Hi, the labs that buy our 200 µL tips keep asking for a pipette to go with them, so let's make one: a hand-powered, adjustable single-channel pipette for 20 to 200 µL. Users do hundreds of transfers a day, left- or right-handed. They need to set and read any volume in steps of 0.2 µL, get from one end of the range to the other in half a minute, and trust that the setting won't wander while they work. At 200 µL it must be within 1.6 µL (the ISO 8655 limit), and our service people must be able to correct it. Keep the thumb force under 8 N for normal strokes and 20 N for clearing the last drop. No more than 250 mm long without the tip, and 110 g.

The nose has to suit our tips: 4.75 mm across its end, widening 0.07 mm per mm for 10 mm, with the tip seated 7 mm up. The tip is 51 mm long, 5.2 mm in the mouth and 7.1 mm across the rim. It should go on with 25 N at most and come off with 10 N at the thumb, without anyone touching it. People stab these into tip racks and lean on them, so 40 N on the nose or the thumb control mustn't hurt it. Spray must stay out of the works, and nobody should have to handle whatever catches it. The lower end comes apart for cleaning without tools, gets wiped with 70% ethanol, and the whole thing goes through steam at 121 °C for 20 minutes.

Plan on 60,000 a year at a factory cost of about €25. We have presses, CNC machining, grinding, moulding with our own toolroom, welding and clean assembly, plus the usual outside suppliers for castings, extrusions, springs, rubber, plating and printed prototypes.

---

**What a day's pipetting asks**

The thumb makes hundreds of strokes, so spring forces matter as much as accuracy. I size the thumb control and the nose for 50 N along the axis, above the 40 N asked, and assume that someone will twist the locked setting with 0.3 N·m. An error of 1.6 µL has to cover stops, seal and air together.

**Turning 200 µL into millimetres**

A piston moves air, and the air moves the liquid. A 4 mm piston sweeps 12.57 mm², so 16 mm gives 201 µL; the surplus is for the stretch of the air cushion. A 3 mm piston would need 28 mm. With its longer blow-out it adds about 14 mm above the handle and 14 mm below, which takes a 228 mm instrument past 250 mm. A 5 mm piston needs only 10 mm, but every error at a stop then counts 56% more.

**A seal that stays put**

A seal carried on the piston would need a true bore. The moulded cylinder opens from 4.14 to 4.6 mm for draft, 0.23 mm a side, more than a 1 mm cord can follow. So the seal stands still and the piston is the precise surface. A 4 x 1 mm O-ring sits in a reamed 5.73 mm gland, squeezed 13.5%. The return spring holds it down through a bush, so that it can't shuttle and take volume from the stroke.

**Three depths of push**

The first stop is a sleeve held up by a preloaded spring. Pressing on sinks it 2.5 mm for the blow-out, until the plunger rod lands on a second sprung stop. A further 2.5 mm drives a needle on the piston against the filter in the nose and frees it from its taper, so that it drops out and no hand touches it.

The return spring has about 0.14 N/mm and is compressed 35.5 mm at the first stop: 5.0 N, plus about 0.6 N of seal drag, an estimate. The blow-out spring has about 1.7 N/mm and 3.6 mm of preload, so the thumb feels a step of 6 N.

The first stop hangs on an M14 x 0.8 calibration screw. A turn shifts it by 10 µL, and each of 20 ticks by 0.5 µL. A key reaches it through the dish round the stem.

**Setting and reading 0.2 µL**

Turning the button turns a hexagonal rod, which turns an M7 x 0.8 screw that carries the upper stop. One turn is 10 µL, so the range takes 18 turns. A scale along the screw won't do: 0.2 µL is 0.016 mm of its travel. I use four number drums round the plunger instead. Gears (36:9 and 25:20) turn the tenths drum five times as fast as the button, and each drum steps the next through a small pinion.

The drive gear has 50 V teeth, one for each 0.2 µL. Two spring fingers click in them, and a sprung slider with seven matching teeth locks them. At 0.3 N·m the teeth share 300 / 7.5 = 40 N. Pushed up 4 mm, the slider parks and frees the setting.

**Getting tips on and off**

The nose is sprung. The cone and return springs hold it down with 13 to 15 N, and it retreats 1.8 mm before the tip's rim meets the ejector collar. Pushing harder then loads the collar, not the taper.

Pushing the collar directly would take the tip's grip, estimated at 13 N, plus 4 N of springs: 17 N, well over the limit. A lever pinned behind the stem has arms of 34.7 and 14.9 mm, a ratio of 2.3. The collar travels 4.5 mm, of which 1.8 mm is gap. I keep ejection off the plunger, so that a hard blow-out can't drop a tip. The pad sits in front and the finger hook behind, both on the centre line, for either hand.

**Chassis and skin**

Base and frame are separate, because drums, pinions and gears are stacked along the axis between them. Both are PPS-GF40, which stays stiff in steam. Die-cast zinc is the alternative, but the frame's barrel alone is about 4 cm³; 4 x (6.7 - 1.65) adds 20 g and breaks the 110 g limit. With €25 for the whole pipette I can't spare the machine time of a metal frame, while moulding gives the frame's two threads in one shot: both have 0.8 mm lead, so one core unscrews from them.

The handle and top cap are PP-GF30. The front panel, which takes the lock's detents, is PPSU. The display bezel is PC, so that the clear PC window can be welded in; it carries no load, as repeated steaming weakens PC. Nose and holder are PVDF for steam and ethanol. Wheels and lock slider are PEI, and the small gears PEEK.

**Moulds, bars and wire**

At 60,000 a year all the plastic pieces that we make are injection moulded. That asks for draft, even walls and gate marks kept off running faces. One mould makes all three digit wheels, which saves tooling.

The volume screw and arbor are turned and broached; stem and trim ring are turned from tube, and the rod is made from drawn hexagon bar. The piston with its needle and tail is 101 mm long. Turning that from one bar would leave a 1.2 mm needle standing out 36 mm. So I head and grind only the 43 mm piston, and laser-weld a cut wire and a stock pin into its ends, which also serves the cost. The click spring is stamped from 0.4 mm strip, and the ejector rods are headed wire.

Bought: O-rings, dowel pins, clips, 1.8 mm screws and porous PE filters. The coil springs are made to drawing.

**Order of assembly**

1. Stand axle and arbor in the base, stack the wheels and gears, and lay on the click spring.
2. Load the frame with volume screw, clipped rod, blow-out spring, sleeve and calibration screw, and screw it to the base with counter and stop both at 200.
3. Add ejector rods, lock, front panel, lever and cap.
4. Slide the works into the handle, which already has its trim ring, rear cover and bezel, and screw through the floor.
5. Fit button and stem, then the loaded nose, holder, collar and filter.
6. Test for leaks and calibrate by weighing water.

**Check against the brief**

- **Range and steps:** met for setting, 20 to 200 µL at 0.2 µL a click. For reading, the digits have still to be printed on the drums, which so far have only a tick for each.
- **Half a minute end to end:** to be tested; it is 18 turns.
- **Setting stays put:** to be tested. At 0.3 N·m the rod's clip groove sees 126 MPa of shear.
- **Within 1.6 µL at 200 µL:** to be tested by weighing, both new and after long use at hundreds of strokes a day, since the seal wears. The swept volume is 201 µL, and the calibration screw corrects it.
- **Thumb force:** met by calculation, just under 6 N at the first stop and under 18 N at the end of the blow-out.
- **Length and mass:** met, 228 mm and 98 g.
- **Nose and tip fit:** met, made to the given sizes.
- **Tip on:** met by calculation, just under 20 N when the rim meets the collar.
- **Tip off:** to be tested. (13 + 4) / 2.3 gives 7.4 N, but the grip is an estimate.
- **40 N on nose or thumb control:** to be tested. At 50 N the stem's thinnest section sees 4 MPa. The nose is the weaker: 40 N straight across its end would bend it to about 100 MPa just below the gland, if it stood alone, and PVDF yields at about 50. How much the collar takes off it has to be worked out first; if that is too little, the nose needs a thicker wall.
- **Spray:** to be tested. A filter has to stop it, and the needle has to free that filter every time. The price is a push of about 40 N.
- **Either hand:** met.
- **Cleaning without tools:** met. The collar pulls off, the holder unscrews by hand and the nose follows.
- **Ethanol and steam:** to be tested over many cycles. The filter comes out first.
- **€25:** not costed. Moulded threads, the shared wheel mould and the welded piston serve it.

Besides the nose, two weak spots remain. The click fingers still have sharp corners at their roots, where they would crack; these must be rounded before the stamping die is made, and the dial then needs a life test. Parking the lock takes an estimated 10 N, the price of a detent that doesn't let go by itself.

design.py (build123d, millimetres) builds the pieces and their assembly, and ends with product, the parts list, where each made piece names the folder of its shop programs. Its other words: bodies: what moves as one, the first standing still; joins: how the copies of a body hold; joints: a tree, each at 0 in the pose drawn; stops: copies that meet at the end of a range; couples: gears, screws, belts and cables; followers: pushed along until they touch; springs: their two ends; order: each copy with the way it comes from, and how far; show: about six seconds of the product at work; stands: false if it is held, hung or bolted down; prop: only held or worked on; pushed: stays until it is moved on; bends: pressed aside as the other moves; limbs: a latch, tab or flap that bends as part of its piece; yearly: how many are made in a year; spec: the ratings, loads, sizes and flows of such a product. Part 1 of 2:

FILE: design.py
"""Adjustable air-displacement pipette, 20 to 200 µL, set to 200 and with a tip on.

Levels (_Z) are heights above the tip's point. The housing pieces share that datum on the plunger's axis.
"""
from functools import cache
from math import acos, atan2, cos, degrees, pi, radians, sin, tan

from build123d import *


BASE = (Align.CENTER, Align.CENTER, Align.MIN)
DRAFT = 0.6
PLAY, GRIP = 0.1, 0.08  # running and press fits in the mouldings
GATE_FLAT = 0.5  # a flat on the flanges of frame and cone keeps the gate mark off the bore round them

# Metering: a piston of 4 and a lead of 0.8 give 10 µL a turn
PISTON_D, LEAD, TURNS, SPARE = 4, 0.8, 18, 0.5  # half a turn to spare at each end
STROKE, BLOW_OUT, FILTER_PUSH = 16, 2.5, 2.5  # to the first stop, on to the second, and past it to eject the filter
SECOND_STOP, FULL_STROKE = STROKE + BLOW_OUT, STROKE + BLOW_OUT + FILTER_PUSH

# Handle
FOOT_Z, FLOOR_Z, SEAT_Z, TOP_Z = 142, 139.5, 240.3, 242
FRONT_R, FRONT_LEAN, PANEL_WALL = 13, 0.01, 1.6
HANDLE_ROWS = [  # level, half width, back (along the hook, before it bends down)
    (FOOT_Z, 13, 13), (152, 13.4, 13.8), (163, 13.9, 14.5), (174, 14.5, 15.1), (185, 15, 15.4), (196, 15.3, 15.6),
    (206, 15.4, 15.7), (214, 15.2, 15.7), (220, 14.9, 15.7), (225, 14.8, 15.8), (228.5, 14.8, 16.2), (231.5, 15, 17.6),
    (233.7, 15.3, 20.6), (235.2, 15.7, 25), (236.3, 16.1, 30), (237.3, 16.6, 35.5), (238.3, 17.3, 40.5),
    (239.4, 18.2, 44), (240.5, 18.7, 45)]
RIM_ROWS = [  # level, front, half width, back: over the rim and inward
    (241.2, 13.7, 18.4, 44.6), (241.5, 13, 17.6, 43.6), (241.6, 12.2, 16.6, 42), (241.7, 11.5, 15.6, 39.5), (241.9, 11, 14.6, 36.5),
    (242.3, 10.5, 13.6, 33), (243, 10, 12.6, 29), (244, 9.5, 11.6, 25), (245.5, 9, 10.6, 21), (247.5, 8.5, 9.6, 16.5)]
HOOK_Y, HOOK_Z, HOOK_R, HOOK_RISE, BROW_DROP = 17, 223.5, 18, 2, 2  # the top climbs from the brow to the hook
BORE_ROWS = [  # level, half width, back, where it is widest
    (FOOT_Z, 11.45, 11.45, 0), (173, 12.6, 13.5, 0.8), (229, 13.15, 14.05, 0.8), (234.5, 13.4, 16, 0.8), (239, 14.2, 22, 0.8),
    (246, 14.6, 28, 0.8)]
GROOVE_Z, GROOVE_PITCH, GROOVES, GROOVE_H, GROOVE_DEEP = 176.5, 11, 6, 3.2, 0.4
GROOVE_RAMP = [(11, 5), (20, -15)]
STRIP_W, STRIP_TOP_W, STRIP_FLARE_Z, SEAM_Z = 14, 16.6, 227, 196
RAIL_IN, RAIL_OUT, RAIL_Y, RAIL_TOP_Z = 5.6, 7.9, -7.2, 221
WINDOW_W, WINDOW_H, WINDOW_Z = 7.4, 23, 163.5
COVER_W, COVER_H, COVER_Z = 9, 15, 152.5
EAR_Y, EAR_H = 9.7, 9  # the cover's ears lie between the handle's wall and the base
RING_D, RING_WALL = 25.4, 0.6
RING_GROOVE = (24.7, 0.7, 1.1)  # diameter, depth from the end and width; takes a bead on the handle
RING_OVAL = 0.3  # the seat is oval, so that the ring bends over the bead without stretching
HEEL_R, HEEL_H, HOOK_CORE = 9.9, 2.5, 1.8  # a fillet joins floor and back, and the hook is cored under the cap
CAP_EDGE = [(STRIP_TOP_W / 2, -9.4), (13.4, -5.4), (16.5, 4), (15.6, 15), (13.2, 25), (10.6, 30.5)]
DISH_R, DISH_Z, DISH_DEEP, CAP_HOLE_D = 14, 238.8, 5.4, 13

# Frame and base
CEILING_Z, PLATE_Z, SHELF_Z, POST_Z, FLANGE_Z, DECK_Z = 149, 150, 152, 179, 181, 183
NUT_TOP_Z, POCKET_Z, BARREL_Z, BARREL_TOP_Z = 208.8, 203.8, 214.5, 222.5
BASE_R, BASE_TOP_R, TUBE_R, JOURNAL_D, JOURNAL_L, LUG_W = 11.3, 12.25, 8.25, 10.1, 3, 2.8
SPIGOT_Z, SPIGOT_D, SPIGOT_PITCH, SPIGOT_THREAD, GUIDE_D = 131, 13, 1, 7.5, 9.6
FLANGE_D, FLANGE_Y, POST_X, BOSS_X, FOOT_D = 24.8, 0.9, 10.1, 8.8, 3.6
POST_BACK, POST_FRONT, POST_LEAN = 3.6, -2, 3  # the mould's halves shut on each other along the posts' leaning sides
POST_SPREAD = (POST_Z - SHELF_Z) * tan(radians(POST_LEAN))
POST_SIDE = [(POST_BACK + POST_SPREAD, SHELF_Z), (POST_BACK, POST_Z), (POST_FRONT, POST_Z), (POST_FRONT - POST_SPREAD, SHELF_Z)]
PEG_X, PEG_Y, PEG_D, PEG_H = 10.8, 2.5, 1.2, 2.4  # pegs locate the click spring and the frame
SCREW_D, SCREW_L, PILOT_D, CLEAR_D = 1.8, 9.5, 1.55, 2

# Plunger
BUTTON_Z, BUTTON_D, BUTTON_H, PAD_D, HUB_L = 263, 20, 7, 16, 8
GRIP_RISE, GRIP_H, GRIP_FLUTES = 2.4, 3.6, 36
RIB_T, RIB_R, RIB_H, RING_CATCH_Z = 1.4, 8.7, 1.4, 2  # ribs key the colour ring to the button, barbs hold it on
CROSS_Z, CROSS_D, CROSS_L = 266.45, 1.2, 12  # pins the button to the rod; the colour ring shuts it in
STEM_D, STEM_WALL, STEM_SEAT_D, STEM_Z = 10.5, 0.8, 9.1, 232
STEM_GROOVE, BARB_D = (9.7, 2.9, 1.3), 9.5  # takes the barb on the button's hub
ROD_AF, ROD_Z, ROD_TOP_Z = 3, CEILING_Z + SECOND_STOP, 268
CLIP_GROOVE_D, CLIP_D, CLIP_T = 2.3, 6, 0.6  # DIN 6799 2.3
VOLUME_D, VOLUME_L, COLLAR_D, COLLAR_H, RELIEF_D, RELIEF_W = 7, 24, 8.5, 1.5, 5.8, 1.6
HEX_AF, HEX_L, PASS_D = 3.03, 6, 3.7  # broached in the volume screw and the arbor
UPPER_STOP_Z, FIRST_STOP_Z = 200.5, STEM_Z - STROKE
NUT_Z, LOW_STOP_Z = UPPER_STOP_Z + COLLAR_H + SPARE * LEAD, UPPER_STOP_Z - (TURNS + SPARE) * LEAD
SLEEVE_Z, SLEEVE_R, SLEEVE_FLANGE = NUT_TOP_Z + BLOW_OUT + FILTER_PUSH, 6.3, 1.2
CAL_D, CAL_THREAD, CAL_NECK_D, CAL_TICKS = 14, 6.5, 13.1, 20  # the same lead as the volume screw: 0.5 µL a tick
DRAG_Z, DRAG_D, DRAG_CORD, DRAG_BORE = 235.5, 12.8, 1, 14.5  # O-ring 12.5 x 1, squeezed 15%, keeps the calibration
MOUTH_Z, MOUTH_L, MOUTH_ANGLE, MOUTH_ROUND = 234, 1, 18, 0.2  # the cap's lead-in for that ring, to ISO 3601-2

# Counter: the dial turns the tenths wheel 5 times as fast, and each wheel steps the next
DRUM_D, DRUM_RISE, DRUM_H, WHEEL_H = 15, 1.85, 2.8, 5.6
AXLE_Y, AXLE_D, AXLE_Z, AXLE_L, AXLE_PLAY, AXLE_GRIP = 8.4, 1.2, 148, 34.8, 0.08, 0.01  # base and frame shut the axle in
CARRY_M, WHEEL_TEETH, PINION_TEETH, CARRY_SHIFT, CARRY_H = 0.6, 20, 8, 0.3, 0.95
CARRY_TIP, CARRY_THINNING = 0.95, 0.22  # in modules, for the two carry teeth
DISC_R = CARRY_M * (WHEEL_TEETH / 2 + CARRY_TIP - CARRY_SHIFT)
DRIVE_M, DRIVE_TEETH, LAY_TEETH, LAY_WHEEL_TEETH, TENTHS_TEETH, DRIVE_SHIFT = 0.375, 36, 9, 25, 20, 0.45
THINNING, LAND, END_PLAY = 0.08, 0.1, 0.15  # modules off each tooth; thrust ring on each wheel; over the stack
ARBOR_D, ARBOR_Z, KNURL_L = 5, 150.3, 2
THRUST_D, GATE_TRACK_W, GATE_TRACK_DEEP = 6.2, 1.4, 0.6  # each wheel's gate mark runs in a groove round the thrust ring below
WHEEL_Z = [SHELF_Z + LAND + k * WHEEL_H for k in range(3)]  # hundreds, tens, units
TENTHS_Z = WHEEL_Z[-1] + WHEEL_H
LAY_Z = TENTHS_Z + DRUM_RISE + DRUM_H
DRIVE_Z, LOCK_Z = 175.8, 178
CLICKS, LOCK_R, LOCK_DEEP, LOCK_LEAD = 50, 7.5, 0.55, 0.7  # V teeth for click and lock, one for each 0.2 µL
CLICK_T, CLICK_GAP, FINGER_R, FINGER_W = 0.4, 2, 9.1, 0.5  # a nose lies two gaps to each side of the axle
NOSE_R, NOSE_RAMP = 6.85, 40  # drawn free; the teeth hold it 0.3 further out

# Volume lock: held up, or parked
KNOB_W, KNOB_Z, KNOB_H, KNOB_PROUD, LOCK_TRAVEL = 8, 185.5, 6.5, 1.5, 4
SLIDER_Y, SLIDER_TOP_Z, PAWL_W, PAWL_Y = -8.3, 198, 6.4, -6.4
TAIL_W, TAIL_Y, TAIL_LIFT = 8.1, -9.6, 5.1  # the tail runs in the frame, and is lifted to come out
ARM_X, ARM_T, DETENT_Z, DETENT_H, DETENT_RAMPS = 4.1, 1.3, 209, 0.65, (25, 55)  # easy to park, firm when parked
ARM_ROOT_T, ARM_W, ARM_TOP_Z = 1.9, 2.3, DETENT_Z + 1.9  # the arms thicken inward from tooth to root
LOCK_SPRING_Y, LOCK_SPRING_Z, LEDGE_Z, LEDGE_T, CUP_W, CUP_H = -10, 196.5, 210.5, 1.8, 3.6, 7

# Ejector
PIVOT_Y, PIVOT_Z, PIN_D, PIN_L, EYE_D, LUG_EYE_D, SWING = 9.7, 231, 2, 18, 2.15, 2.05, 17.5  # the handle shuts the pin in
PUSH_X, PUSH_Y, PUSH_D, PUSH_Z, PUSH_HEAD_D, PUSH_HEAD_H, LOBE_R = 8.5, -5.2, 2, 133.5, 3.8, 1.5, 2
NECK_W, NECK_Z, BROW_Z = 7.8, 234.5, SEAT_Z - BROW_DROP
THUMB_Z, THUMB_H, THUMB_Y, THUMB_RIM, THUMB_TILT = 237, 2.8, -26, 2, 7
CATCH_X, CATCH_Y, CATCH_Z, CATCH_W = 5.5, -18, 1.2, 1.6  # two barbs snap the button to the lever
NICK_RISE, NICK_W, NICK_D = 4, 1.1, 1.55  # a bead in each socket of the collar clicks into this groove of the rod
STOP_GROOVE_D, STOP_GROOVE_W, STOP_CLIP_D, STOP_CLIP_T = 1.2, 0.5, 3, 0.3  # DIN 6799 1.2; it lands on the base
ROD_TRAVEL = 4.8
STOP_GROOVE_Z = SHELF_Z + ROD_TRAVEL + STOP_CLIP_T
RIM_Z = FLOOR_Z - 0.4
PUSH_TOP_Z = PIVOT_Z - LOBE_R
SHAFT_END_R, SHAFT_BORE_R = 3.75, 2.9
BELL = [(5.15, 113), (5.6, 117), (7, 120.5), (9.3, 125), (11.2, 130), (12.3, 135), (RING_D / 2, RIM_Z)]
BELL_INSIDE = [(4.25, 113), (4.6, 117.3), (5.9, 121), (8.1, 125.4), (10, 130.4), (11.1, 135.2), (11.5, RIM_Z)]

# Tip cone 200 and tip 200, to the laboratory standard
TIP_L, TIP_BORE, TAPER, CONE_END_D, CONE_SEAT, CONE_L = 51, 5.2, 0.07, 4.75, 7, 10
CONE_Z = TIP_L - CONE_SEAT
TIP_GAP, CONE_GIVE = 1.8, 3  # the tip meets the collar before the cone meets the base
PINS_MEET_Z, CHAMBER_Z, CONE_SPRING_Z = 58, 80.8, 135
CONE_TOP_Z, CONE_FLANGE_R, CONE_FLANGE_T, SEAT_ANGLE = SPIGOT_Z - CONE_GIVE, 5.5, 1.5, 30  # a conical seat centres it
HOLDER_Z, HOLDER_TOP_Z, HOLDER_D = 123, 137, 15.4
DISC_T, DISC_HUB_D, DISC_HUB_H = 1, 5.7, 1.5  # the second stop, which also guides the piston's tail
GUIDE_Z = CEILING_Z - DISC_T - CONE_GIVE - 2 * PLAY
PISTON_Z, PISTON_TOP_Z, PISTON_HEAD_D, PISTON_HEAD_H = 102.5, 145.5, 5.3, 1.5
TAIL_PIN_D, TAIL_PIN_L, PIN_SEAT = 2, 26, 4
GLAND_Z, GLAND_D, SEAL_CORD, BUSH_H = 104.5, 5.73, 1, 2  # a soft O-ring 4 x 1, greased, squeezed 13.5%, under the sprung bush
BUSH_FLAT = 0.4  # keeps the bush's gate mark off the gland
FILTER_D, FILTER_L, FILTER_PROUD = 2.5, 5, 2
FILTER_SEAT_D, FILTER_TAPER = 2.66, 0.08  # it wedges in a taper, against a shoulder
FILTER_TOP_Z = CONE_Z - FILTER_PROUD + FILTER_L
NEEDLE_D, NEEDLE_GAP = 1.2, 0.7  # at the second stop the needle is this far from the filter
NEEDLE_Z = FILTER_TOP_Z + NEEDLE_GAP + SECOND_STOP
NEEDLE_L = PISTON_Z + PIN_SEAT - NEEDLE_Z

SPRINGS = {  # wire, outside, active coils, free length, lower seat, upper seat
    "Return spring": (0.45, 5.3, 24, 56, GLAND_Z + SEAL_CORD + BUSH_H, PISTON_TOP_Z - PISTON_HEAD_H),
    "Blow-out spring": (0.9, 11.6, 3, 14.6, POCKET_Z, FIRST_STOP_Z - SLEEVE_FLANGE),
    "Cone spring": (0.8, 7.5, 6, 18, CONE_SPRING_Z, CEILING_Z - DISC_T),
    "Ejector spring": (0.4, 3.2, 44, 51, DECK_Z, PUSH_TOP_Z - PUSH_HEAD_H),
    "Lock spring": (0.35, 3.3, 18, 23, LOCK_SPRING_Z, LEDGE_Z)}


def both(x, y=0, z=0):
    return Locations((x, y, z), (-x, y, z))


def turned(*outline, mode=Mode.ADD):
    """Revolves an outline of (radius, height) corners about Z."""
    with BuildSketch(Plane.XZ) as section:
        Polygon(*outline, align=None)
    revolve(section.sketch, Axis.Z, mode=mode)


def post(d, z0, z1, mode=Mode.ADD, draft=DRAFT):
    """A round of diameter d at z0 that narrows toward z1."""
    radii = (d / 2, d / 2 - abs(z1 - z0) * tan(radians(draft)))[::1 if z1 > z0 else -1]
    with Locations((0, 0, min(z0, z1))):
        if draft:
            Cone(*radii, abs(z1 - z0), align=BASE, mode=mode)
        else:
            Cylinder(d / 2, abs(z1 - z0), align=BASE, mode=mode)


def block(width, y0, y1, z0, z1, mode=Mode.ADD):
    with Locations((0, (y0 + y1) / 2, z0)):
        Box(width, abs(y1 - y0), z1 - z0, align=BASE, mode=mode)


def hexagon(af, z0, z1, mode=Mode.ADD, taper=0):
    with BuildSketch(Plane.XY.offset(z0)) as section:
        RegularPolygon(af / 2, 6, major_radius=False)
    extrude(section.sketch, z1 - z0, taper=taper, mode=mode)


def barbs(plane, crest, top, width):
    """Two barbs that face each other, square on top and ramped below."""
    with BuildSketch(plane) as section:
        Polygon((crest, top), (crest, top - 0.5), (crest + 0.7, top - 1.5), (crest + 0.7, top), align=None)
        mirror(about=Plane.YZ)
    extrude(section.sketch, width / 2, both=True)


def thrust_ring(z):
    """The ring on which a counter wheel rides at z, and round it the groove for that wheel's gate mark."""
    inner, outer, floor = THRUST_D / 2, THRUST_D / 2 + GATE_TRACK_W, z - GATE_TRACK_DEEP
    post(THRUST_D, z - LAND, z, draft=0)
    turned((inner, floor), (outer, floor), (outer, z), (inner, z), mode=Mode.SUBTRACT)


def polar(r, angle):
    return r * cos(radians(angle)), r * sin(radians(angle))


def front_r(z):
    return FRONT_R + FRONT_LEAN * (z - FOOT_Z)


def gear(module, count, first, z0, z1, shift=0, addendum=1, thinning=THINNING, teeth=None):
    """Involute teeth of 20 degrees, thinned for backlash; `teeth` picks some, counted from the angle `first`."""
    pressure, pitch = radians(20), module * count / 2
    base, tip, root = pitch * cos(pressure), pitch + (addendum + shift) * module, pitch - (1.25 - shift) * module

    def flank(r, side):
        lean = acos(min(1, base / r))
        half = (pi / 2 + 2 * shift * tan(pressure) - thinning) / count + tan(pressure) - pressure - tan(lean) + lean
        return r * cos(half), side * r * sin(half)

    low = max(base, root - PLAY)
    with BuildSketch() as tooth:
        with BuildLine():
            for side in (1, -1):
                ThreePointArc(flank(low, side), flank((low + tip) / 2, side), flank(tip, side))
                Line(flank(low, side), (root - 0.3, flank(low, side)[1]))
            Line(flank(tip, 1), flank(tip, -1))
            Line((root - 0.3, flank(low, 1)[1]), (root - 0.3, flank(low, -1)[1]))
        make_face()
    with BuildSketch(Plane.XY.offset(z0)) as outline:
        Circle(root)
        with Locations(*[Rot(Z=first + 360 * k / count) for k in teeth or range(count)]):
            add(tooth.sketch)
    extrude(outline.sketch, z1 - z0)


def serrations(*levels, mode=Mode.ADD):
    """The ring of V teeth through (height, growth of its radius) pairs; where the radius changes, the teeth end in points."""
    tooth = ((LOCK_R - LOCK_DEEP, -0.08), (LOCK_R - LOCK_DEEP, 0.08), (LOCK_R, 0.45), (LOCK_R, 0.55))  # radius, share of a pitch
    sections = []
    for z, more in levels:
        with BuildSketch(Plane.XY.offset(z)) as section:
            Polygon(*[polar(r * (1 + more / LOCK_R), 90 + 360 * (k + share) / CLICKS) for k in range(CLICKS) for r, share in tooth], align=None)
        sections.append(section.sketch)
    loft(sections, ruled=True, mode=mode)


def detents(crest, z, side, y0, y1):
    """Two ramped teeth that point outward (side 1, on the lock's arms) or inward (-1, on the panel)."""
    easy, firm = ((DETENT_H + 0.2) / tan(radians(ramp)) + PLAY / 2 for ramp in DETENT_RAMPS)
    root = crest - side * (DETENT_H + 0.2)
    with BuildSketch(Plane.XZ.offset(-y0)) as section:
        Polygon((crest, z - side * PLAY / 2), (crest, z + side * PLAY / 2), (root, z + side * easy), (root, z - side * firm), align=None)
        mirror(about=Plane.YZ)
    extrude(section.sketch, y0 - y1, dir=(0, -1, 0))


# ---- Housing

def arched(x, y, z):
    """Arches the handle's top: it drops toward the brow, and what reaches behind HOOK_Y bends down into the finger hook."""
    r, bend = z - HOOK_Z, max(0, y - HOOK_Y) / HOOK_R
    rise = HOOK_RISE - (HOOK_RISE + BROW_DROP) * (max(0, HOOK_Y - y) / (HOOK_Y + front_r(TOP_Z))) ** 2
    share = max(0, min(1, r / 12, (RIM_ROWS[-1][0] - z) / 5))
    return x, min(y, HOOK_Y) + r * sin(bend), HOOK_Z + r * cos(bend) + share * rise


def handle_section(z, front, half, back):
    """An egg-shaped section."""
    points = []
    for t in (2 * pi * k / 28 for k in range(28)):
        x = sin(t) * (front + (half - front) * (sin(t) ** 2 if cos(t) > 0 else 1))
        y = -front * cos(t) + (back - front) * sin(t / 2) ** 5
        points.append(arched(x, y, z))
    return Wire([Edge.make_spline(points, periodic=True, parameters=list(range(29)))])


@cache
def handle_body(inset=0):
    rows = [(z, front_r(z), half, back) for z, half, back in HANDLE_ROWS] + RIM_ROWS
    return Solid.make_loft([handle_section(z, *(size - inset for size in sizes)) for z, *sizes in rows])


@cache
def handle_room(more=0):
    """The bore widens all the way up, and its rear half flares into the hook's root."""
    with BuildPart() as room:
        for z, half, back, centre in BORE_ROWS:
            front = front_r(z) - PANEL_WALL + PLAY / 2
            with BuildSketch(Plane.XY.offset(z)):
                with BuildLine():
                    EllipticalCenterArc((0, centre), half + more, back - centre + more, 0, arc_size=180)
                    EllipticalCenterArc((0, centre), half + more, front + centre + more, 180, arc_size=180)
                make_face()
        loft(ruled=True)
    return room.part


@cache
def front_cone(depth=0):
    """The cone on which the front strip lies, or one `depth` under it."""
    with BuildPart() as cone:
        turned((0, FOOT_Z), (FRONT_R - depth, FOOT_Z), (front_r(TOP_Z + 1) - depth, TOP_Z + 1), (0, TOP_Z + 1))
    return cone.part


@cache
def strip(play=0):
    """The opening down the handle's front."""
    low, high = STRIP_W / 2 - play, STRIP_TOP_W / 2 - play
    with BuildPart() as prism:
        with BuildSketch(Plane.XZ.offset(-RAIL_Y)):
            with BuildLine():
                Polyline((0, FOOT_Z), (low, FOOT_Z), (low, STRIP_FLARE_Z))
                TangentArc((low, STRIP_FLARE_Z), (high, BROW_Z), tangent=(0, 1))
                Polyline((high, BROW_Z), (high, TOP_Z + 1), (0, TOP_Z + 1))
                mirror(about=Plane.YZ)
            make_face()
        extrude(amount=25)
    return prism.part


@cache
def over_hook(z):
    """All that lies above a level which bends down with the hook."""
    arch = [arched(0, y, z)[1:] for y in range(-19, 42, 6)]
    with BuildPart() as above:
        with BuildSketch(Plane.YZ):
            with BuildLine():
                Spline(*arch)
                Polyline(arch[-1], (50, arch[-1][1]), (50, 260), (arch[0][0], 260), arch[0])
            make_face()
        extrude(amount=30, both=True)
    return above.part


@cache
def cap_prism(more=0):
    edge = [(x + more, y) for x, y in CAP_EDGE[:-1]] + [(CAP_EDGE[-1][0] + more, CAP_EDGE[-1][1] + more)]
    with BuildPart() as prism:
        with BuildSketch(Plane.XY.offset(HOOK_Z + 2)):
            with BuildLine():
                Polyline((0, -16), (edge[0][0], -16), edge[0])
                Spline(*edge)
                Line(edge[-1], (0, edge[-1][1]))
                mirror(about=Plane.YZ)
            make_face()
        extrude(amount=30)
    return prism.part


def rounded_prism(width, height, z, y0, y1, corner=1.2, mode=Mode.ADD):
    with BuildSketch(Plane.XZ.offset(-y0)) as outline, Locations((0, z)):
        RectangleRounded(width, height, corner)
    extrude(outline.sketch, y1 - y0, dir=(0, 1, 0), mode=mode)


@cache
def hook_core():
    with BuildPart() as pocket:
        with BuildSketch(Plane.XY.offset(HOOK_Z + 2)), Locations((0, 20.5)):
            Ellipse(8.5, 8)
        extrude(amount=30)
        add(over_hook(SEAT_Z - HOOK_CORE), mode=Mode.INTERSECT)
    return pocket.part


@cache
def make_handle(full=0):
    """`full` is the mould's allowance on the outer skin."""
    seat_r, bead_r, bead_z = (RING_D + GRIP) / 2 - RING_WALL, RING_GROOVE[0] / 2, FLOOR_Z + RING_GROOVE[1] + PLAY
    with BuildPart() as grooves:
        for k in range(GROOVES):
            with BuildSketch(Plane.XY.offset(GROOVE_Z + k * GROOVE_PITCH)):  # they run out on ramps toward the front
                Polygon((0, 5), *GROOVE_RAMP, (20, HOOK_Y + 5), (0, HOOK_Y + 5), align=None)
                mirror(about=Plane.YZ)
            extrude(amount=GROOVE_H / 2, both=True)
        add(handle_body(GROOVE_DEEP), mode=Mode.SUBTRACT)
    with BuildPart() as heel:
        turned((HEEL_R, FOOT_Z), (11.7, FOOT_Z), (11.7, FOOT_Z + HEEL_H))
        block(30, 2.6, 15, FOOT_Z, FOOT_Z + HEEL_H, Mode.INTERSECT)
    with BuildPart() as handle:
        add(handle_body(-full))
        add(grooves.part, mode=Mode.SUBTRACT)
        add(cap_prism() & over_hook(SEAT_Z), mode=Mode.SUBTRACT)
        add(handle_room(), mode=Mode.SUBTRACT)
        add(hook_core(), mode=Mode.SUBTRACT)
        add(strip(), mode=Mode.SUBTRACT)
        rounded_prism(COVER_W, COVER_H, COVER_Z, 8, 20, mode=Mode.SUBTRACT)
        with BuildSketch(Plane.XY.offset(FLOOR_Z)):  # floor, with the ring's seat and bead
            Ellipse(seat_r, seat_r - RING_OVAL - PLAY)
        extrude(amount=FOOT_Z - FLOOR_Z)
        for rise, r in ((0, seat_r + 0.02), (0.4, bead_r), (0.9, bead_r)):
            with BuildSketch(Plane.XY.offset(bead_z + rise)):
                Ellipse(r, seat_r - RING_OVAL - PLAY / 2)
        loft(ruled=True)
        add(heel.part)
        with BuildSketch(Plane.XY.offset(FLOOR_Z)):
            Circle(SPIGOT_D / 2 + 0.25)
            with both(BOSS_X):
                Circle(CLEAR_D / 2)
            with both(PUSH_X, PUSH_Y):
                Circle(PUSH_D / 2 + PLAY)
        extrude(amount=FOOT_Z - FLOOR_Z, mode=Mode.SUBTRACT)
    return handle.part


def dish(more=0):
    """The bowl round the stem, or its underside `more` further out."""
    foot, lip = (CAP_HOLE_D / 2 + 0.8 + more / 3, DISH_Z - more), (DISH_R + more * 0.8, DISH_Z + DISH_DEEP - more * 0.6)
    with BuildPart() as bowl:
        with BuildSketch(Plane.XZ):
            with BuildLine():
                Polyline(lip, (lip[0], TOP_Z + 5), (0, TOP_Z + 5), (0, foot[1]), foot)
                RadiusArc(foot, lip, -16 - more)
            make_face()
        revolve(axis=Axis.Z)
    return bowl.part


def make_top_cap():
    with BuildPart() as ahead:
        block(30, -20, CAP_EDGE[0][1] - 1, HOOK_Z, 260)
        post(2 * front_r(BROW_Z), HOOK_Z, 260, Mode.SUBTRACT, 0)
    with BuildPart() as collar:  # round the drag ring, which enters over a rounded lead-in
        post(DRAG_BORE + 2, DISH_Z, MOUTH_Z)
        post(DRAG_BORE, DISH_Z - 1.4, MOUTH_Z, Mode.SUBTRACT, 0)
        post(DRAG_BORE + 2 * MOUTH_L * tan(radians(MOUTH_ANGLE)), MOUTH_Z, MOUTH_Z + MOUTH_L, Mode.SUBTRACT, MOUTH_ANGLE)
        fillet(collar.faces().filter_by(GeomType.CONE).sort_by(SortBy.AREA)[0].edges().filter_by(GeomType.CIRCLE), MOUTH_ROUND)
    with BuildPart() as cap:
        add(cap_prism(-PLAY) & over_hook(SEAT_Z))
        add(ahead.part, mode=Mode.SUBTRACT)
        add(dish(1.4) - over_hook(SEAT_Z + 0.5))
        with BuildSketch(Plane.XY.offset(TOP_Z)), both(LUG_W / 2 + 1.2, PIVOT_Y):  # lugs on the pivot pin
            Rectangle(2.2, 4.4)
        extrude(amount=PIVOT_Z - 2.6 - TOP_Z, taper=DRAFT)
        add(collar.part)
        add(over_hook(TOP_Z), mode=Mode.SUBTRACT)
        add(dish(), mode=Mode.SUBTRACT)
        post(CAP_HOLE_D, NECK_Z, TOP_Z, Mode.SUBTRACT, 0)
        with Locations((0, 0, DISH_Z - 0.2)), PolarLocations(CAP_HOLE_D / 2, CAL_TICKS, 90):  # calibration scale
            Box(1.4, 0.4, 2, align=BASE, mode=Mode.SUBTRACT)
        block(0.6, 0, CAP_HOLE_D / 2 + 1.6, DISH_Z - 0.2, TOP_Z, Mode.SUBTRACT)  # its zero
        with Locations((0, PIVOT_Y, PIVOT_Z)):
            Cylinder(LUG_EYE_D / 2, PIN_L, rotation=(0, 90, 0), mode=Mode.SUBTRACT)
    return cap.part


def panel(z0, z1):
    """A length of the front strip, with the rails that slide in behind the handle's edges."""
    with BuildPart() as rails:
        with BuildSketch(Plane.XY.offset(z0)):
            Polygon((RAIL_OUT, RAIL_Y), (RAIL_IN, RAIL_Y), (RAIL_IN - PLAY, -13), (RAIL_OUT + PLAY, -13), align=None)
            mirror(about=Plane.YZ)
        extrude(amount=min(z1, RAIL_TOP_Z) - z0, dir=(0, 0, 1))
        add(front_cone(PANEL_WALL), mode=Mode.INTERSECT)
    with BuildPart() as shell:
        block(30, -20, 0, z0, z1)
        add(strip(PLAY / 2), mode=Mode.INTERSECT)
        add(front_cone() - front_cone(PANEL_WALL), mode=Mode.INTERSECT)
        add(rails.part)
    return shell.part


def make_front_panel():
    swing = radians(SWING)
    stop_z = PIVOT_Z + (NECK_Z - PIVOT_Z) / cos(swing) - (PIVOT_Y + front_r(STRIP_FLARE_Z)) * tan(swing)
    rib_z, park_z = BARREL_TOP_Z - 2.5, DETENT_Z + LOCK_TRAVEL - PLAY - DETENT_H / tan(radians(DETENT_RAMPS[1]))
    rib_foot = TUBE_R - (rib_z - FLANGE_Z) * tan(radians(DRAFT)) + PLAY
    with BuildPart() as front:
        add(panel(SEAM_Z, SEAT_Z))
        add(over_hook(SEAT_Z), mode=Mode.SUBTRACT)
        block(NECK_W + 0.4, -20, 0, stop_z, TOP_Z, Mode.SUBTRACT)  # the lever stops at this slot's foot
        with BuildSketch(Plane.XZ.offset(rib_foot)), Locations((0, rib_z)):  # a rib leans on the frame
            Rectangle(4, 1.15)
        extrude(amount=front_r(rib_z) - 1 - rib_foot, taper=-DRAFT)
        detents(ARM_X + (ARM_T + PLAY) / 2, park_z, -1, SLIDER_Y - PLAY, SLIDER_Y - 3)  # they park the lock
    return front.part


def make_bezel():
    with BuildPart() as bezel:
        add(panel(FOOT_Z, SEAM_Z - PLAY))
        rounded_prism(WINDOW_W, WINDOW_H, WINDOW_Z, -20, 0, mode=Mode.SUBTRACT)
        rounded_prism(KNOB_W + 0.3, 20, KNOB_Z + 9.8, -20, 0, mode=Mode.SUBTRACT)
    return bezel.part


def make_window():
    with BuildPart() as flange:
        rounded_prism(WINDOW_W + 2, WINDOW_H + 2, WINDOW_Z, -20, 0)
        add(front_cone(PANEL_WALL), mode=Mode.INTERSECT)
    with BuildPart() as window:
        rounded_prism(WINDOW_W - PLAY, WINDOW_H - PLAY, WINDOW_Z, -20, 0)
        add(front_cone(), mode=Mode.INTERSECT)
        add(flange.part)
        add(front_cone(PANEL_WALL + 1), mode=Mode.SUBTRACT)
    return window.part


def make_rear_cover():
    with BuildPart() as ears:
        with both(COVER_W / 2):
            block(2, EAR_Y, 20, COVER_Z - EAR_H / 2, COVER_Z + EAR_H / 2)
        add(handle_room(), mode=Mode.INTERSECT)
    with BuildPart() as cover:
        rounded_prism(COVER_W + GRIP, COVER_H + GRIP, COVER_Z, 8, 20)
        add(handle_body(), mode=Mode.INTERSECT)
        add(handle_room(), mode=Mode.SUBTRACT)
        add(ears.part)
    return cover.part


def make_trim_ring():
    groove_d, start, width = RING_GROOVE
    with BuildPart() as ring:
        with BuildSketch():
            Circle(RING_D / 2)
            Circle(RING_D / 2 - RING_WALL, mode=Mode.SUBTRACT)
        extrude(amount=FOOT_Z - FLOOR_Z)
        post(groove_d, start, start + width, Mode.SUBTRACT, 0)
    return ring.part


# ---- Chassis

def make_base():
    mouth_d = GUIDE_D + 0.14 + 2 * (GUIDE_Z - SPIGOT_Z) * tan(radians(DRAFT))
    with BuildPart() as base:
        turned((0, PLATE_Z), (BASE_R, PLATE_Z), (BASE_TOP_R, POST_Z), (8.1, POST_Z), (7.8, SHELF_Z), (0, SHELF_Z))
        with BuildSketch(Plane.YZ):  # two posts remain of the cup
            Polygon((-15, PLATE_Z), (15, PLATE_Z), (15, SHELF_Z), *POST_SIDE, (-15, SHELF_Z), align=None)
        extrude(amount=15, both=True, mode=Mode.INTERSECT)
        block(30, -15, RAIL_Y + PLAY, PLATE_Z, SHELF_Z, Mode.SUBTRACT)
        with BuildSketch(Plane.XY.offset(PLATE_Z)):  # the rods' clips land round these slots
            for side in (1, -1):
                SlotCenterPoint((side * PUSH_X * 1.2, PUSH_Y * 1.3), (side * PUSH_X, PUSH_Y), PUSH_D + 0.3)
        extrude(amount=SHELF_Z - PLATE_Z, mode=Mode.SUBTRACT)
        with both(COVER_W / 2 + 1):  # these edges back the rear cover
            block(4.4, EAR_Y - PLAY, 15, PLATE_Z, SHELF_Z, Mode.SUBTRACT)
        thrust_ring(WHEEL_Z[0])
        post(SPIGOT_D + 0.4, PLATE_Z, SPIGOT_Z + SPIGOT_THREAD)
        post(SPIGOT_D, SPIGOT_Z, SPIGOT_Z + SPIGOT_THREAD, draft=0)
        with both(BOSS_X):
            post(4.7, PLATE_Z, FOOT_Z)
        with both(PEG_X, PEG_Y):
            post(PEG_D, POST_Z, POST_Z + PEG_H - 0.6, draft=0)
            post(PEG_D, POST_Z + PEG_H - 0.6, POST_Z + PEG_H, draft=15)
        with BuildSketch(Plane.XY.offset(PLATE_Z)):
            Rectangle(2 * BOSS_X, 3)
        extrude(amount=FOOT_Z - PLATE_Z, taper=DRAFT)
        with BuildSketch(Plane.XY.offset(PLATE_Z)), Locations((0, AXLE_Y - 1.2)):
            SlotOverall(5.6, 3.2, rotation=90)
        extrude(amount=AXLE_Z - 1.2 - PLATE_Z, taper=DRAFT)
        post(mouth_d, SPIGOT_Z, CEILING_Z, Mode.SUBTRACT)
        post(PASS_D, CEILING_Z, ARBOR_Z, Mode.SUBTRACT, 0)
        post(ARBOR_D + PLAY, ARBOR_Z, WHEEL_Z[0], Mode.SUBTRACT, 0)
        with both(BOSS_X):
            post(PILOT_D, FOOT_Z, FLOOR_Z + SCREW_L + 0.8, Mode.SUBTRACT, 0)
        with both(POST_X):
            post(PILOT_D, DECK_Z - SCREW_L - 0.8, POST_Z, Mode.SUBTRACT, 0)
        with Locations((0, AXLE_Y)):
            post(AXLE_D - AXLE_GRIP, AXLE_Z, SHELF_Z, Mode.SUBTRACT, 0)
    return base.part


def make_frame():
    foot_z, pad_y = POST_Z + CLICK_T, SLIDER_Y + PLAY / 2
    with BuildPart() as frame:
        with Locations((0, FLANGE_Y)):
            post(FLANGE_D, FLANGE_Z, DECK_Z, draft=0)
        block(30, FLANGE_Y + FLANGE_D / 2 - GATE_FLAT, 15, FLANGE_Z, DECK_Z, Mode.SUBTRACT)
        block(30, -15, RAIL_Y + PLAY, FLANGE_Z, DECK_Z, Mode.SUBTRACT)
        with BuildSketch(Plane.XY.offset(FLANGE_Z)):  # yoke round the lock's tail
            Circle(front_r(FLANGE_Z) - PANEL_WALL - PLAY)
            Rectangle(2 * RAIL_IN - 0.3, 15, align=(Align.CENTER, Align.MAX), mode=Mode.INTERSECT)
        extrude(amount=DECK_Z - FLANGE_Z)
        with BuildSketch(Plane.XY.offset(foot_z)):
            with both(POST_X):
                Circle(FOOT_D / 2)
            with both(PEG_X, PEG_Y):
                Circle(PEG_D / 2 + 0.8)
        extrude(amount=FLANGE_Z - foot_z)
        post(2 * TUBE_R, FLANGE_Z, BARREL_TOP_Z)
        block(TAIL_W, pad_y, -6, DECK_Z, LEDGE_Z + LEDGE_T)  # the lock slides on this pad
        block(CUP_W + 1.6, LOCK_SPRING_Y - 1.65, pad_y, LEDGE_Z - CUP_H, LEDGE_Z + LEDGE_T)  # seat and guide of its spring
        block(CUP_W, -15, pad_y, LEDGE_Z - CUP_H, LEDGE_Z, Mode.SUBTRACT)
        with BuildSketch(Plane.XY.offset(PIVOT_Z + 2.2)), Locations((0, PIVOT_Y - 0.1)):  # spine, up to the pivot
            Rectangle(LUG_W, 4.6)
        extrude(amount=DECK_Z - PIVOT_Z - 2.2, taper=-DRAFT)
        turned((0, FLANGE_Z), (JOURNAL_D / 2, FLANGE_Z), (JOURNAL_D / 2, FLANGE_Z + JOURNAL_L), (4.85, LOW_STOP_Z), (4.68, NUT_Z),
               (VOLUME_D / 2, NUT_Z), (VOLUME_D / 2, NUT_TOP_Z), (4.64, NUT_TOP_Z), (4.7, POCKET_Z), (SLEEVE_R + 0.05, POCKET_Z),
               (SLEEVE_R + 0.16, BARREL_Z), (CAL_D / 2, BARREL_Z), (CAL_D / 2, BARREL_TOP_Z), (0, BARREL_TOP_Z), mode=Mode.SUBTRACT)
        block(TAIL_W + PLAY, TAIL_Y - PLAY / 2, pad_y, FLANGE_Z, DECK_Z, Mode.SUBTRACT)
        block(PAWL_W + PLAY, SLIDER_Y, PAWL_Y, FLANGE_Z, DECK_Z + TAIL_LIFT + PLAY, Mode.SUBTRACT)
        with both(POST_X):
            post(CLEAR_D, POST_Z, DECK_Z, Mode.SUBTRACT, 0)
        with both(PEG_X, PEG_Y):
            post(PEG_D + PLAY, POST_Z, POST_Z + PEG_H + 0.3, Mode.SUBTRACT, 0)
        with both(PUSH_X, PUSH_Y):
            post(PUSH_D + 2 * PLAY, FLANGE_Z, DECK_Z, Mode.SUBTRACT, 0)
        with Locations((0, AXLE_Y)):
            post(AXLE_D, FLANGE_Z, AXLE_Z + AXLE_L + 0.2, Mode.SUBTRACT, 0)
            post(AXLE_D + 0.6, FLANGE_Z, FLANGE_Z + 0.6, Mode.SUBTRACT, 30)
        with Locations((0, PIVOT_Y, PIVOT_Z)):
            Cylinder(LUG_EYE_D / 2, PIN_L, rotation=(0, 90, 0), mode=Mode.SUBTRACT)
    return frame.part


# ---- Plunger and stops

def make_button():
    hub_r, barb_z, rim_z = (STEM_SEAT_D + GRIP) / 2, -STEM_GROOVE[1] - PLAY, GRIP_RISE + GRIP_H
    with BuildPart() as button:
        with BuildSketch(Plane.XZ):
            with BuildLine():
                Polyline((0, BUTTON_H), (0, -HUB_L), (hub_r - 0.15, -HUB_L), (hub_r - 0.05, barb_z - 1.2), (BARB_D / 2, barb_z - 0.3),
                         (BARB_D / 2, barb_z), (hub_r, barb_z), (hub_r, 0), (STEM_D / 2 + 0.5, 0))
                RadiusArc((STEM_D / 2 + 0.5, 0), (BUTTON_D / 2 - 0.4, GRIP_RISE / 2), -8)
                Polyline((BUTTON_D / 2 - 0.4, GRIP_RISE / 2), (BUTTON_D / 2 - 0.4, GRIP_RISE), (PAD_D / 2, GRIP_RISE), (4, GRIP_RISE + 0.2),
                         (4, 4.3), (PAD_D / 2, 4.5), (PAD_D / 2, rim_z))
                TangentArc((0, BUTTON_H), (PAD_D / 2, rim_z), tangent=(1, 0))
            make_face()
        revolve(axis=Axis.Z)
        block(2 * RIB_R, -RIB_T / 2, RIB_T / 2, GRIP_RISE, GRIP_RISE + RIB_H)
        hexagon(ROD_AF - GRIP, GRIP_RISE, ROD_TOP_Z - BUTTON_Z, Mode.SUBTRACT)
        hexagon(ROD_AF - GRIP, GRIP_RISE, -HUB_L, Mode.SUBTRACT, -DRAFT)
        with Locations((0, 0, CROSS_Z - BUTTON_Z)):
            Cylinder((CROSS_D - GRIP) / 2, CROSS_L, rotation=(90, 0, 0), mode=Mode.SUBTRACT)
    return button.part


def make_colour_ring():
    with BuildPart() as ring:
        post(BUTTON_D, 0, GRIP_H, draft=2)
        fillet(ring.edges().sort_by(Axis.Z)[-1], 1.2)
        post(PAD_D, 0, GRIP_H, Mode.SUBTRACT, 0)
        barbs(Plane.YZ, PAD_D / 2 - 0.4, RING_CATCH_Z, 3)
        block(2 * (RIB_R + PLAY), -(RIB_T + PLAY) / 2, (RIB_T + PLAY) / 2, 0, RIB_H + PLAY, Mode.SUBTRACT)
        with PolarLocations(BUTTON_D / 2 + 0.3, GRIP_FLUTES, 180 / GRIP_FLUTES):
            Cone(0.55, 0.7, GRIP_H, align=BASE, mode=Mode.SUBTRACT)
    return ring.part


def make_stem():
    length, (groove_d, start, width) = BUTTON_Z - STEM_Z, STEM_GROOVE
    with BuildPart() as stem:
        with BuildSketch():
            Circle(STEM_D / 2)
            Circle(STEM_D / 2 - STEM_WALL, mode=Mode.SUBTRACT)
        extrude(amount=length)
        post(STEM_SEAT_D, length - HUB_L - 0.5, length, Mode.SUBTRACT, 0)  # bored for the button's hub
        post(groove_d, length - start - width, length - start, Mode.SUBTRACT, 0)
    return stem.part


def make_plunger_rod():
    groove_top = UPPER_STOP_Z - ROD_Z
    groove = groove_top - CLIP_T - 0.05
    with BuildPart() as rod:
        hexagon(ROD_AF, 0, ROD_TOP_Z - ROD_Z)
        turned((CLIP_GROOVE_D / 2, groove), (3, groove), (3, groove_top), (CLIP_GROOVE_D / 2, groove_top), mode=Mode.SUBTRACT)
        turned((1.4, 0), (2, 0), (2, 0.6), mode=Mode.SUBTRACT)  # lead-in; this end bears on the piston's tail, and lands on the stop disc
        with Locations((0, 0, CROSS_Z - ROD_Z)):
            Cylinder((CROSS_D + PLAY / 2) / 2, CROSS_L, rotation=(90, 0, 0), mode=Mode.SUBTRACT)
    return rod.part


def make_volume_screw():
    r, thread_z = VOLUME_D / 2, COLLAR_H + RELIEF_W
    with BuildPart() as screw:
        turned((0, 0), (COLLAR_D / 2, 0), (COLLAR_D / 2, COLLAR_H), (RELIEF_D / 2, COLLAR_H), (RELIEF_D / 2, thread_z),
               (r, thread_z), (r, VOLUME_L - 0.6), (r - 0.6, VOLUME_L), (PASS_D / 2, VOLUME_L), (PASS_D / 2, HEX_L), (0, HEX_L - 0.3 * PASS_D))
        hexagon(HEX_AF, 0, HEX_L, Mode.SUBTRACT)
    return screw.part


def make_calibration_screw():
    length, guide_d = DISH_Z - FIRST_STOP_Z, STEM_D + 2 * PLAY
    with BuildPart() as screw:
        post(CAL_D, 0, CAL_THREAD, draft=0)
        post(CAL_NECK_D, CAL_THREAD, length)
        post(DRAG_D + DRAG_CORD, DRAG_Z - 1 - FIRST_STOP_Z, DRAG_Z - FIRST_STOP_Z, draft=0)  # ledge under the drag ring
        post(guide_d + 0.45, 0, length - 3, Mode.SUBTRACT)
        post(guide_d, length - 3, length, Mode.SUBTRACT, 0)
        block(CAL_D, -0.6, 0.6, length - 1.2, length, Mode.SUBTRACT)  # notches for the key
        block(0.6, 0, CAL_D, length - 0.3, length, Mode.SUBTRACT)  # pointer
    return screw.part


def make_stop_sleeve():
    top = FIRST_STOP_Z - SLEEVE_Z
    with BuildPart() as sleeve:
        turned((3.65, 0), (4.65, 0), (4.75, top - SLEEVE_FLANGE), (SLEEVE_R, top - SLEEVE_FLANGE), (SLEEVE_R, top), (3.75, top))
    return sleeve.part


# ---- Counter

def wheel(carries):
    """A drum over the pairs of teeth and the notched disc that step and lock the next pinion. At 0 a carry is about to begin."""
    pitch = 360 / WHEEL_TEETH
    post(2 * DISC_R, CARRY_H, DRUM_RISE, draft=0)
    with BuildSketch(Plane.XY.offset(CARRY_H)) as wedges, PolarLocations(0, carries, 90 + pitch):
        Polygon((0, 0), polar(7, -pitch / 2), polar(7, pitch / 2), align=None)
    extrude(wedges.sketch, DRUM_RISE - CARRY_H, mode=Mode.SUBTRACT)
    pairs = [k + side for k in range(0, WHEEL_TEETH, WHEEL_TEETH // carries) for side in (0, 1)]
    gear(CARRY_M, WHEEL_TEETH, 90 + pitch / 2, 0, DRUM_RISE, shift=-CARRY_SHIFT, addendum=CARRY_TIP, thinning=CARRY_THINNING, teeth=pairs)
    post(DRUM_D, DRUM_RISE, DRUM_RISE + DRUM_H)
    with Locations((0, 0, DRUM_RISE)), PolarLocations(DRUM_D / 2, 10, -90):  # a tick for each digit
        Cone(0.3, 0.35, DRUM_H, align=BASE, mode=Mode.SUBTRACT)


def make_digit_wheel():
    with BuildPart() as digit:
        wheel(1)
        gear(CARRY_M, WHEEL_TEETH, 90 + 180 / WHEEL_TEETH, DRUM_RISE + DRUM_H, WHEEL_H - LAND, shift=-CARRY_SHIFT)
        thrust_ring(WHEEL_H)
        post(ARBOR_D + AXLE_PLAY, 0, WHEEL_H, Mode.SUBTRACT, -DRAFT)
    return digit.part


def make_tenths_wheel():
    """It reads 0, 2, 4, 6, 8 twice round, and so carries twice."""
    top = DRIVE_Z - TENTHS_Z - END_PLAY
    with BuildPart() as tenths:
        wheel(2)
        gear(DRIVE_M, TENTHS_TEETH, 90, DRUM_RISE + DRUM_H, top, shift=DRIVE_SHIFT)
        post(ARBOR_D + AXLE_PLAY, 0, top, Mode.SUBTRACT, -DRAFT)
    return tenths.part

def make_carry_pinion():
    room = WHEEL_H - DRUM_H
    with BuildPart() as pinion:
        gear(CARRY_M, PINION_TEETH, 0, 0, room - DRUM_RISE + CARRY_H - 2 * PLAY, shift=CARRY_SHIFT, addendum=0.75)
        gear(CARRY_M, PINION_TEETH, 0, 0, room - PLAY, shift=CARRY_SHIFT, addendum=0.75, teeth=range(1, PINION_TEETH, 2))
        post(AXLE_D + AXLE_PLAY, 0, room, Mode.SUBTRACT, 0)
    return pinion.part


def make_lay_gear():
    """The lock's teeth overhang it and keep it down."""
    wheel_top, top = 1.8, LOCK_Z - LAY_Z - END_PLAY
    with BuildPart() as lay:
        gear(DRIVE_M, LAY_WHEEL_TEETH, -90 + 180 / LAY_WHEEL_TEETH, 0, wheel_top, shift=-DRIVE_SHIFT, addendum=0.85)
        gear(DRIVE_M, LAY_TEETH, -90, wheel_top, top, shift=DRIVE_SHIFT, addendum=0.85)
        post(AXLE_D + AXLE_PLAY, 0, top, Mode.SUBTRACT, 0)
    return lay.part


def make_drive_gear():
    low, high, top, hub_r = LOCK_Z - DRIVE_Z, FLANGE_Z - PLAY - DRIVE_Z, LOW_STOP_Z - DRIVE_Z, (JOURNAL_D - PLAY) / 2
    with BuildPart() as drive:
        gear(DRIVE_M, DRIVE_TEETH, 90 + 180 / DRIVE_TEETH, 0, low, shift=-DRIVE_SHIFT)
        serrations((low, 0), (high - LOCK_LEAD, 0), (high, -LOCK_DEEP))
        turned((0, high), (hub_r, high), (hub_r, high + JOURNAL_L), (hub_r - 0.5, top), (0, top))  # the volume screw lands on it, under 20 µL
        post(CLIP_D + 0.6, top, KNURL_L + 0.9, Mode.SUBTRACT)
        post(PASS_D, 0, top, Mode.SUBTRACT, 0)
        post(ARBOR_D - GRIP, 0, KNURL_L, Mode.SUBTRACT, 0)
    return drive.part


def make_arbor():
    """The wheels turn on it, the rod slides in its hexagon, and the drive gear is pressed on its knurled end."""
    r, top = ARBOR_D / 2, DRIVE_Z + KNURL_L - ARBOR_Z
    with BuildPart() as arbor:
        turned((PASS_D / 2, 0), (r - 0.15, 0), (r, 0.15), (r, top - 0.15), (r - 0.15, top), (0, top), (0, top - HEX_L + 0.3 * PASS_D),
               (PASS_D / 2, top - HEX_L))
        hexagon(HEX_AF, top - HEX_L, top, Mode.SUBTRACT)
    return arbor.part


def make_wire(d, length):
    with BuildPart() as wire:
        Cylinder(d / 2, length, align=BASE)
    return wire.part


def make_axle():
    return make_wire(AXLE_D, AXLE_L)


def make_click_spring():
    nose, back, half = 90 - CLICK_GAP * 360 / CLICKS, FINGER_R + FINGER_W / 2, 0.7
    shoulder = NOSE_R + half * tan(radians(NOSE_RAMP))
    with BuildSketch() as tooth:
        Polygon((NOSE_R, 0), (shoulder, -half), (back, -half), (back, half), (shoulder, half), align=None)
        fillet(tooth.vertices(), 0.15)
    with BuildPart() as spring:
        with BuildSketch():
            with BuildLine(mode=Mode.PRIVATE):
                bridge, finger = CenterArc((0, 0), 11.2, 10, 160), CenterArc((0, 0), FINGER_R, 0, nose)
            SlotArc(finger, FINGER_W)
            add(tooth.sketch, rotation=nose)
            mirror(about=Plane.YZ)
            SlotArc(bridge, 1.8)
            with both(POST_X):
                Circle(FOOT_D / 2)
                Circle(CLEAR_D / 2, mode=Mode.SUBTRACT)
            with both(PEG_X, PEG_Y):
                Circle(PEG_D / 2 + 0.6)
                Circle((PEG_D + PLAY / 2) / 2, mode=Mode.SUBTRACT)
        extrude(amount=CLICK_T)
    return spring.part


def make_lock_slider():
    with BuildPart() as knob:
        rounded_prism(KNOB_W, KNOB_H, KNOB_Z + KNOB_H / 2, -20, SLIDER_Y - 2)
        add(front_cone(-KNOB_PROUD), mode=Mode.INTERSECT)
    with BuildPart() as pawl:  # seven pointed teeth, under a heel that bears in the frame
        block(PAWL_W, SLIDER_Y, PAWL_Y, LOCK_Z, FLANGE_Z)
        serrations((LOCK_Z, PLAY + LOCK_DEEP), (LOCK_Z + LOCK_LEAD, PLAY), (FLANGE_Z, PLAY), mode=Mode.SUBTRACT)
        block(PAWL_W, SLIDER_Y, -LOCK_R - 0.2, FLANGE_Z, DECK_Z)
    with BuildPart() as slider:
        block(2 * (RAIL_IN - 2 * PLAY), SLIDER_Y - 5, SLIDER_Y, DECK_Z, SLIDER_TOP_Z)  # the plate lands on the yoke
        add(front_cone(PANEL_WALL + PLAY), mode=Mode.INTERSECT)
        block(TAIL_W, TAIL_Y, SLIDER_Y, LOCK_Z, DECK_Z)
        with BuildSketch(Plane.XZ.offset(-SLIDER_Y)):  # two tapered detent arms
            with Locations((ARM_X + ARM_T / 2, 0)):
                Polygon((0, SLIDER_TOP_Z), (0, ARM_TOP_Z), (-ARM_T, ARM_TOP_Z), (-ARM_T, DETENT_Z), (-ARM_ROOT_T, SLIDER_TOP_Z), align=None)
            mirror(about=Plane.YZ)
        extrude(amount=ARM_W, dir=(0, -1, 0))
        detents(ARM_X + (ARM_T + PLAY) / 2 + DETENT_H, DETENT_Z, 1, SLIDER_Y, SLIDER_Y - ARM_W)
        add([knob.part, pawl.part])
        block(CUP_W, -15, SLIDER_Y, LOCK_SPRING_Z, SLIDER_TOP_Z, Mode.SUBTRACT)
        for height, deep in ((KNOB_H + 4, 2), (KNOB_H - 3.5, 4.5)):  # cored from behind
            with BuildSketch(Plane.XZ.offset(-SLIDER_Y)), Locations((0, KNOB_Z + KNOB_H / 2)):
                Rectangle(KNOB_W - 2.8 - deep / 4, height)
            extrude(amount=deep, taper=1, mode=Mode.SUBTRACT)
    return slider.part


# ---- Ejector

def thumb_outline(inset):
    with BuildSketch() as pad:
        with BuildLine():
            Line((0, -10), (STRIP_TOP_W / 2 - inset, -10))
            TangentArc((STRIP_TOP_W / 2 - inset, -10), (6.8 - inset, THUMB_Y + inset), tangent=(0, -1))
            Line((6.8 - inset, THUMB_Y + inset), (0, THUMB_Y + inset))
            mirror(about=Plane.YZ)
        make_face()
        fillet(pad.vertices().group_by(Axis.Y)[0].filter_by(lambda v: abs(v.X) > 1), 3.6 - inset)
        Circle(front_r(TOP_Z) + 0.4, mode=Mode.SUBTRACT)
        if inset > 1:  # the button's ends wrap round the lever's nose
            with both(NECK_W / 2 + 1 + inset, -12):
                Circle(inset + 0.4, mode=Mode.SUBTRACT)
    return pad.sketch.rotate(Axis((0, -front_r(TOP_Z), 0), (1, 0, 0)), THUMB_TILT)


def catch_pockets():
    with BuildPart() as pockets:
        with both(CATCH_X + 0.4, CATCH_Y, THUMB_Z + CATCH_Z + PLAY):
            Box(1, CATCH_W + 0.4, 3, align=(Align.CENTER, Align.CENTER, Align.MAX))
    return pockets.part


def make_ejector_lever():
    eye_x = LUG_W / 2 + 2.4
    with BuildPart() as lever:
        with BuildSketch(Plane.XY.offset(PIVOT_Z - 1)):  # fork round the plunger
            with Locations((0, -0.6)):
                SlotCenterToCenter(1.2, 20.2, rotation=90)
                SlotCenterToCenter(1.2, 14.2, rotation=90, mode=Mode.SUBTRACT)
            with both(eye_x + 1.5, PIVOT_Y - 2):
                Rectangle(3, 4)
            with Locations((0, PIVOT_Y)):
                Rectangle(2 * eye_x, 10, mode=Mode.SUBTRACT)
        extrude(amount=3)
        with both(eye_x + 1.5, PIVOT_Y, PIVOT_Z):
            Cylinder(2.2, 3, rotation=(0, 90, 0))
        with both(PUSH_X, PUSH_Y, PIVOT_Z):
            Cylinder(LOBE_R, 2.4, rotation=(0, 90, 0))
        with BuildSketch(Plane.YZ):  # neck
            Polygon((-8.4, NECK_Z - 0.3), (-12.6, BROW_Z - 0.4), (-14, BROW_Z), (-20, BROW_Z), (-20, THUMB_Z - 1.2), (-14.8, NECK_Z),
                    (-11.45, NECK_Z), (-11.35, PIVOT_Z - 1), (-8.3, PIVOT_Z - 1), align=None)
        extrude(amount=NECK_W / 2, both=True)
        extrude(Pos(Z=THUMB_Z) * thumb_outline(0.5), 0.8, dir=(0, 0, -1))
        extrude(Pos(Z=THUMB_Z) * thumb_outline(THUMB_RIM - GRIP / 2), THUMB_H + 0.2, dir=(0, 0, 1))
        add(catch_pockets(), mode=Mode.SUBTRACT)
        with Locations((0, PIVOT_Y, PIVOT_Z)):
            Cylinder(EYE_D / 2, 20, rotation=(0, 90, 0), mode=Mode.SUBTRACT)
    return lever.part


def make_ejector_button():
    with BuildPart() as button:
        extrude(thumb_outline(0), THUMB_H, dir=(0, 0, 1))
        rim = button.edges().filter_by(Axis.Z, reverse=True).filter_by(lambda edge: (edge @ 0.5).Y < -15)
        fillet(rim, 0.9)
        extrude(thumb_outline(THUMB_RIM), THUMB_H, dir=(0, 0, 1), mode=Mode.SUBTRACT)
        barbs(Plane.XZ.offset(-CATCH_Y), CATCH_X, CATCH_Z, CATCH_W)
    return button.part


def make_ejector_rod():
    length = PUSH_TOP_Z - PUSH_Z
    with BuildPart() as rod:
        post(PUSH_D, 0, length - PUSH_HEAD_H, draft=0)
        post(PUSH_HEAD_D, length - PUSH_HEAD_H, length, draft=0)
        for d, width, high in ((NICK_D, NICK_W, NICK_RISE + NICK_W / 2), (STOP_GROOVE_D, STOP_GROOVE_W, STOP_GROOVE_Z - PUSH_Z)):
            turned((d / 2, high - width), (PUSH_D, high - width), (PUSH_D, high), (d / 2, high), mode=Mode.SUBTRACT)
        chamfer(rod.edges().sort_by(Axis.Z)[0], 0.3)
    return rod.part
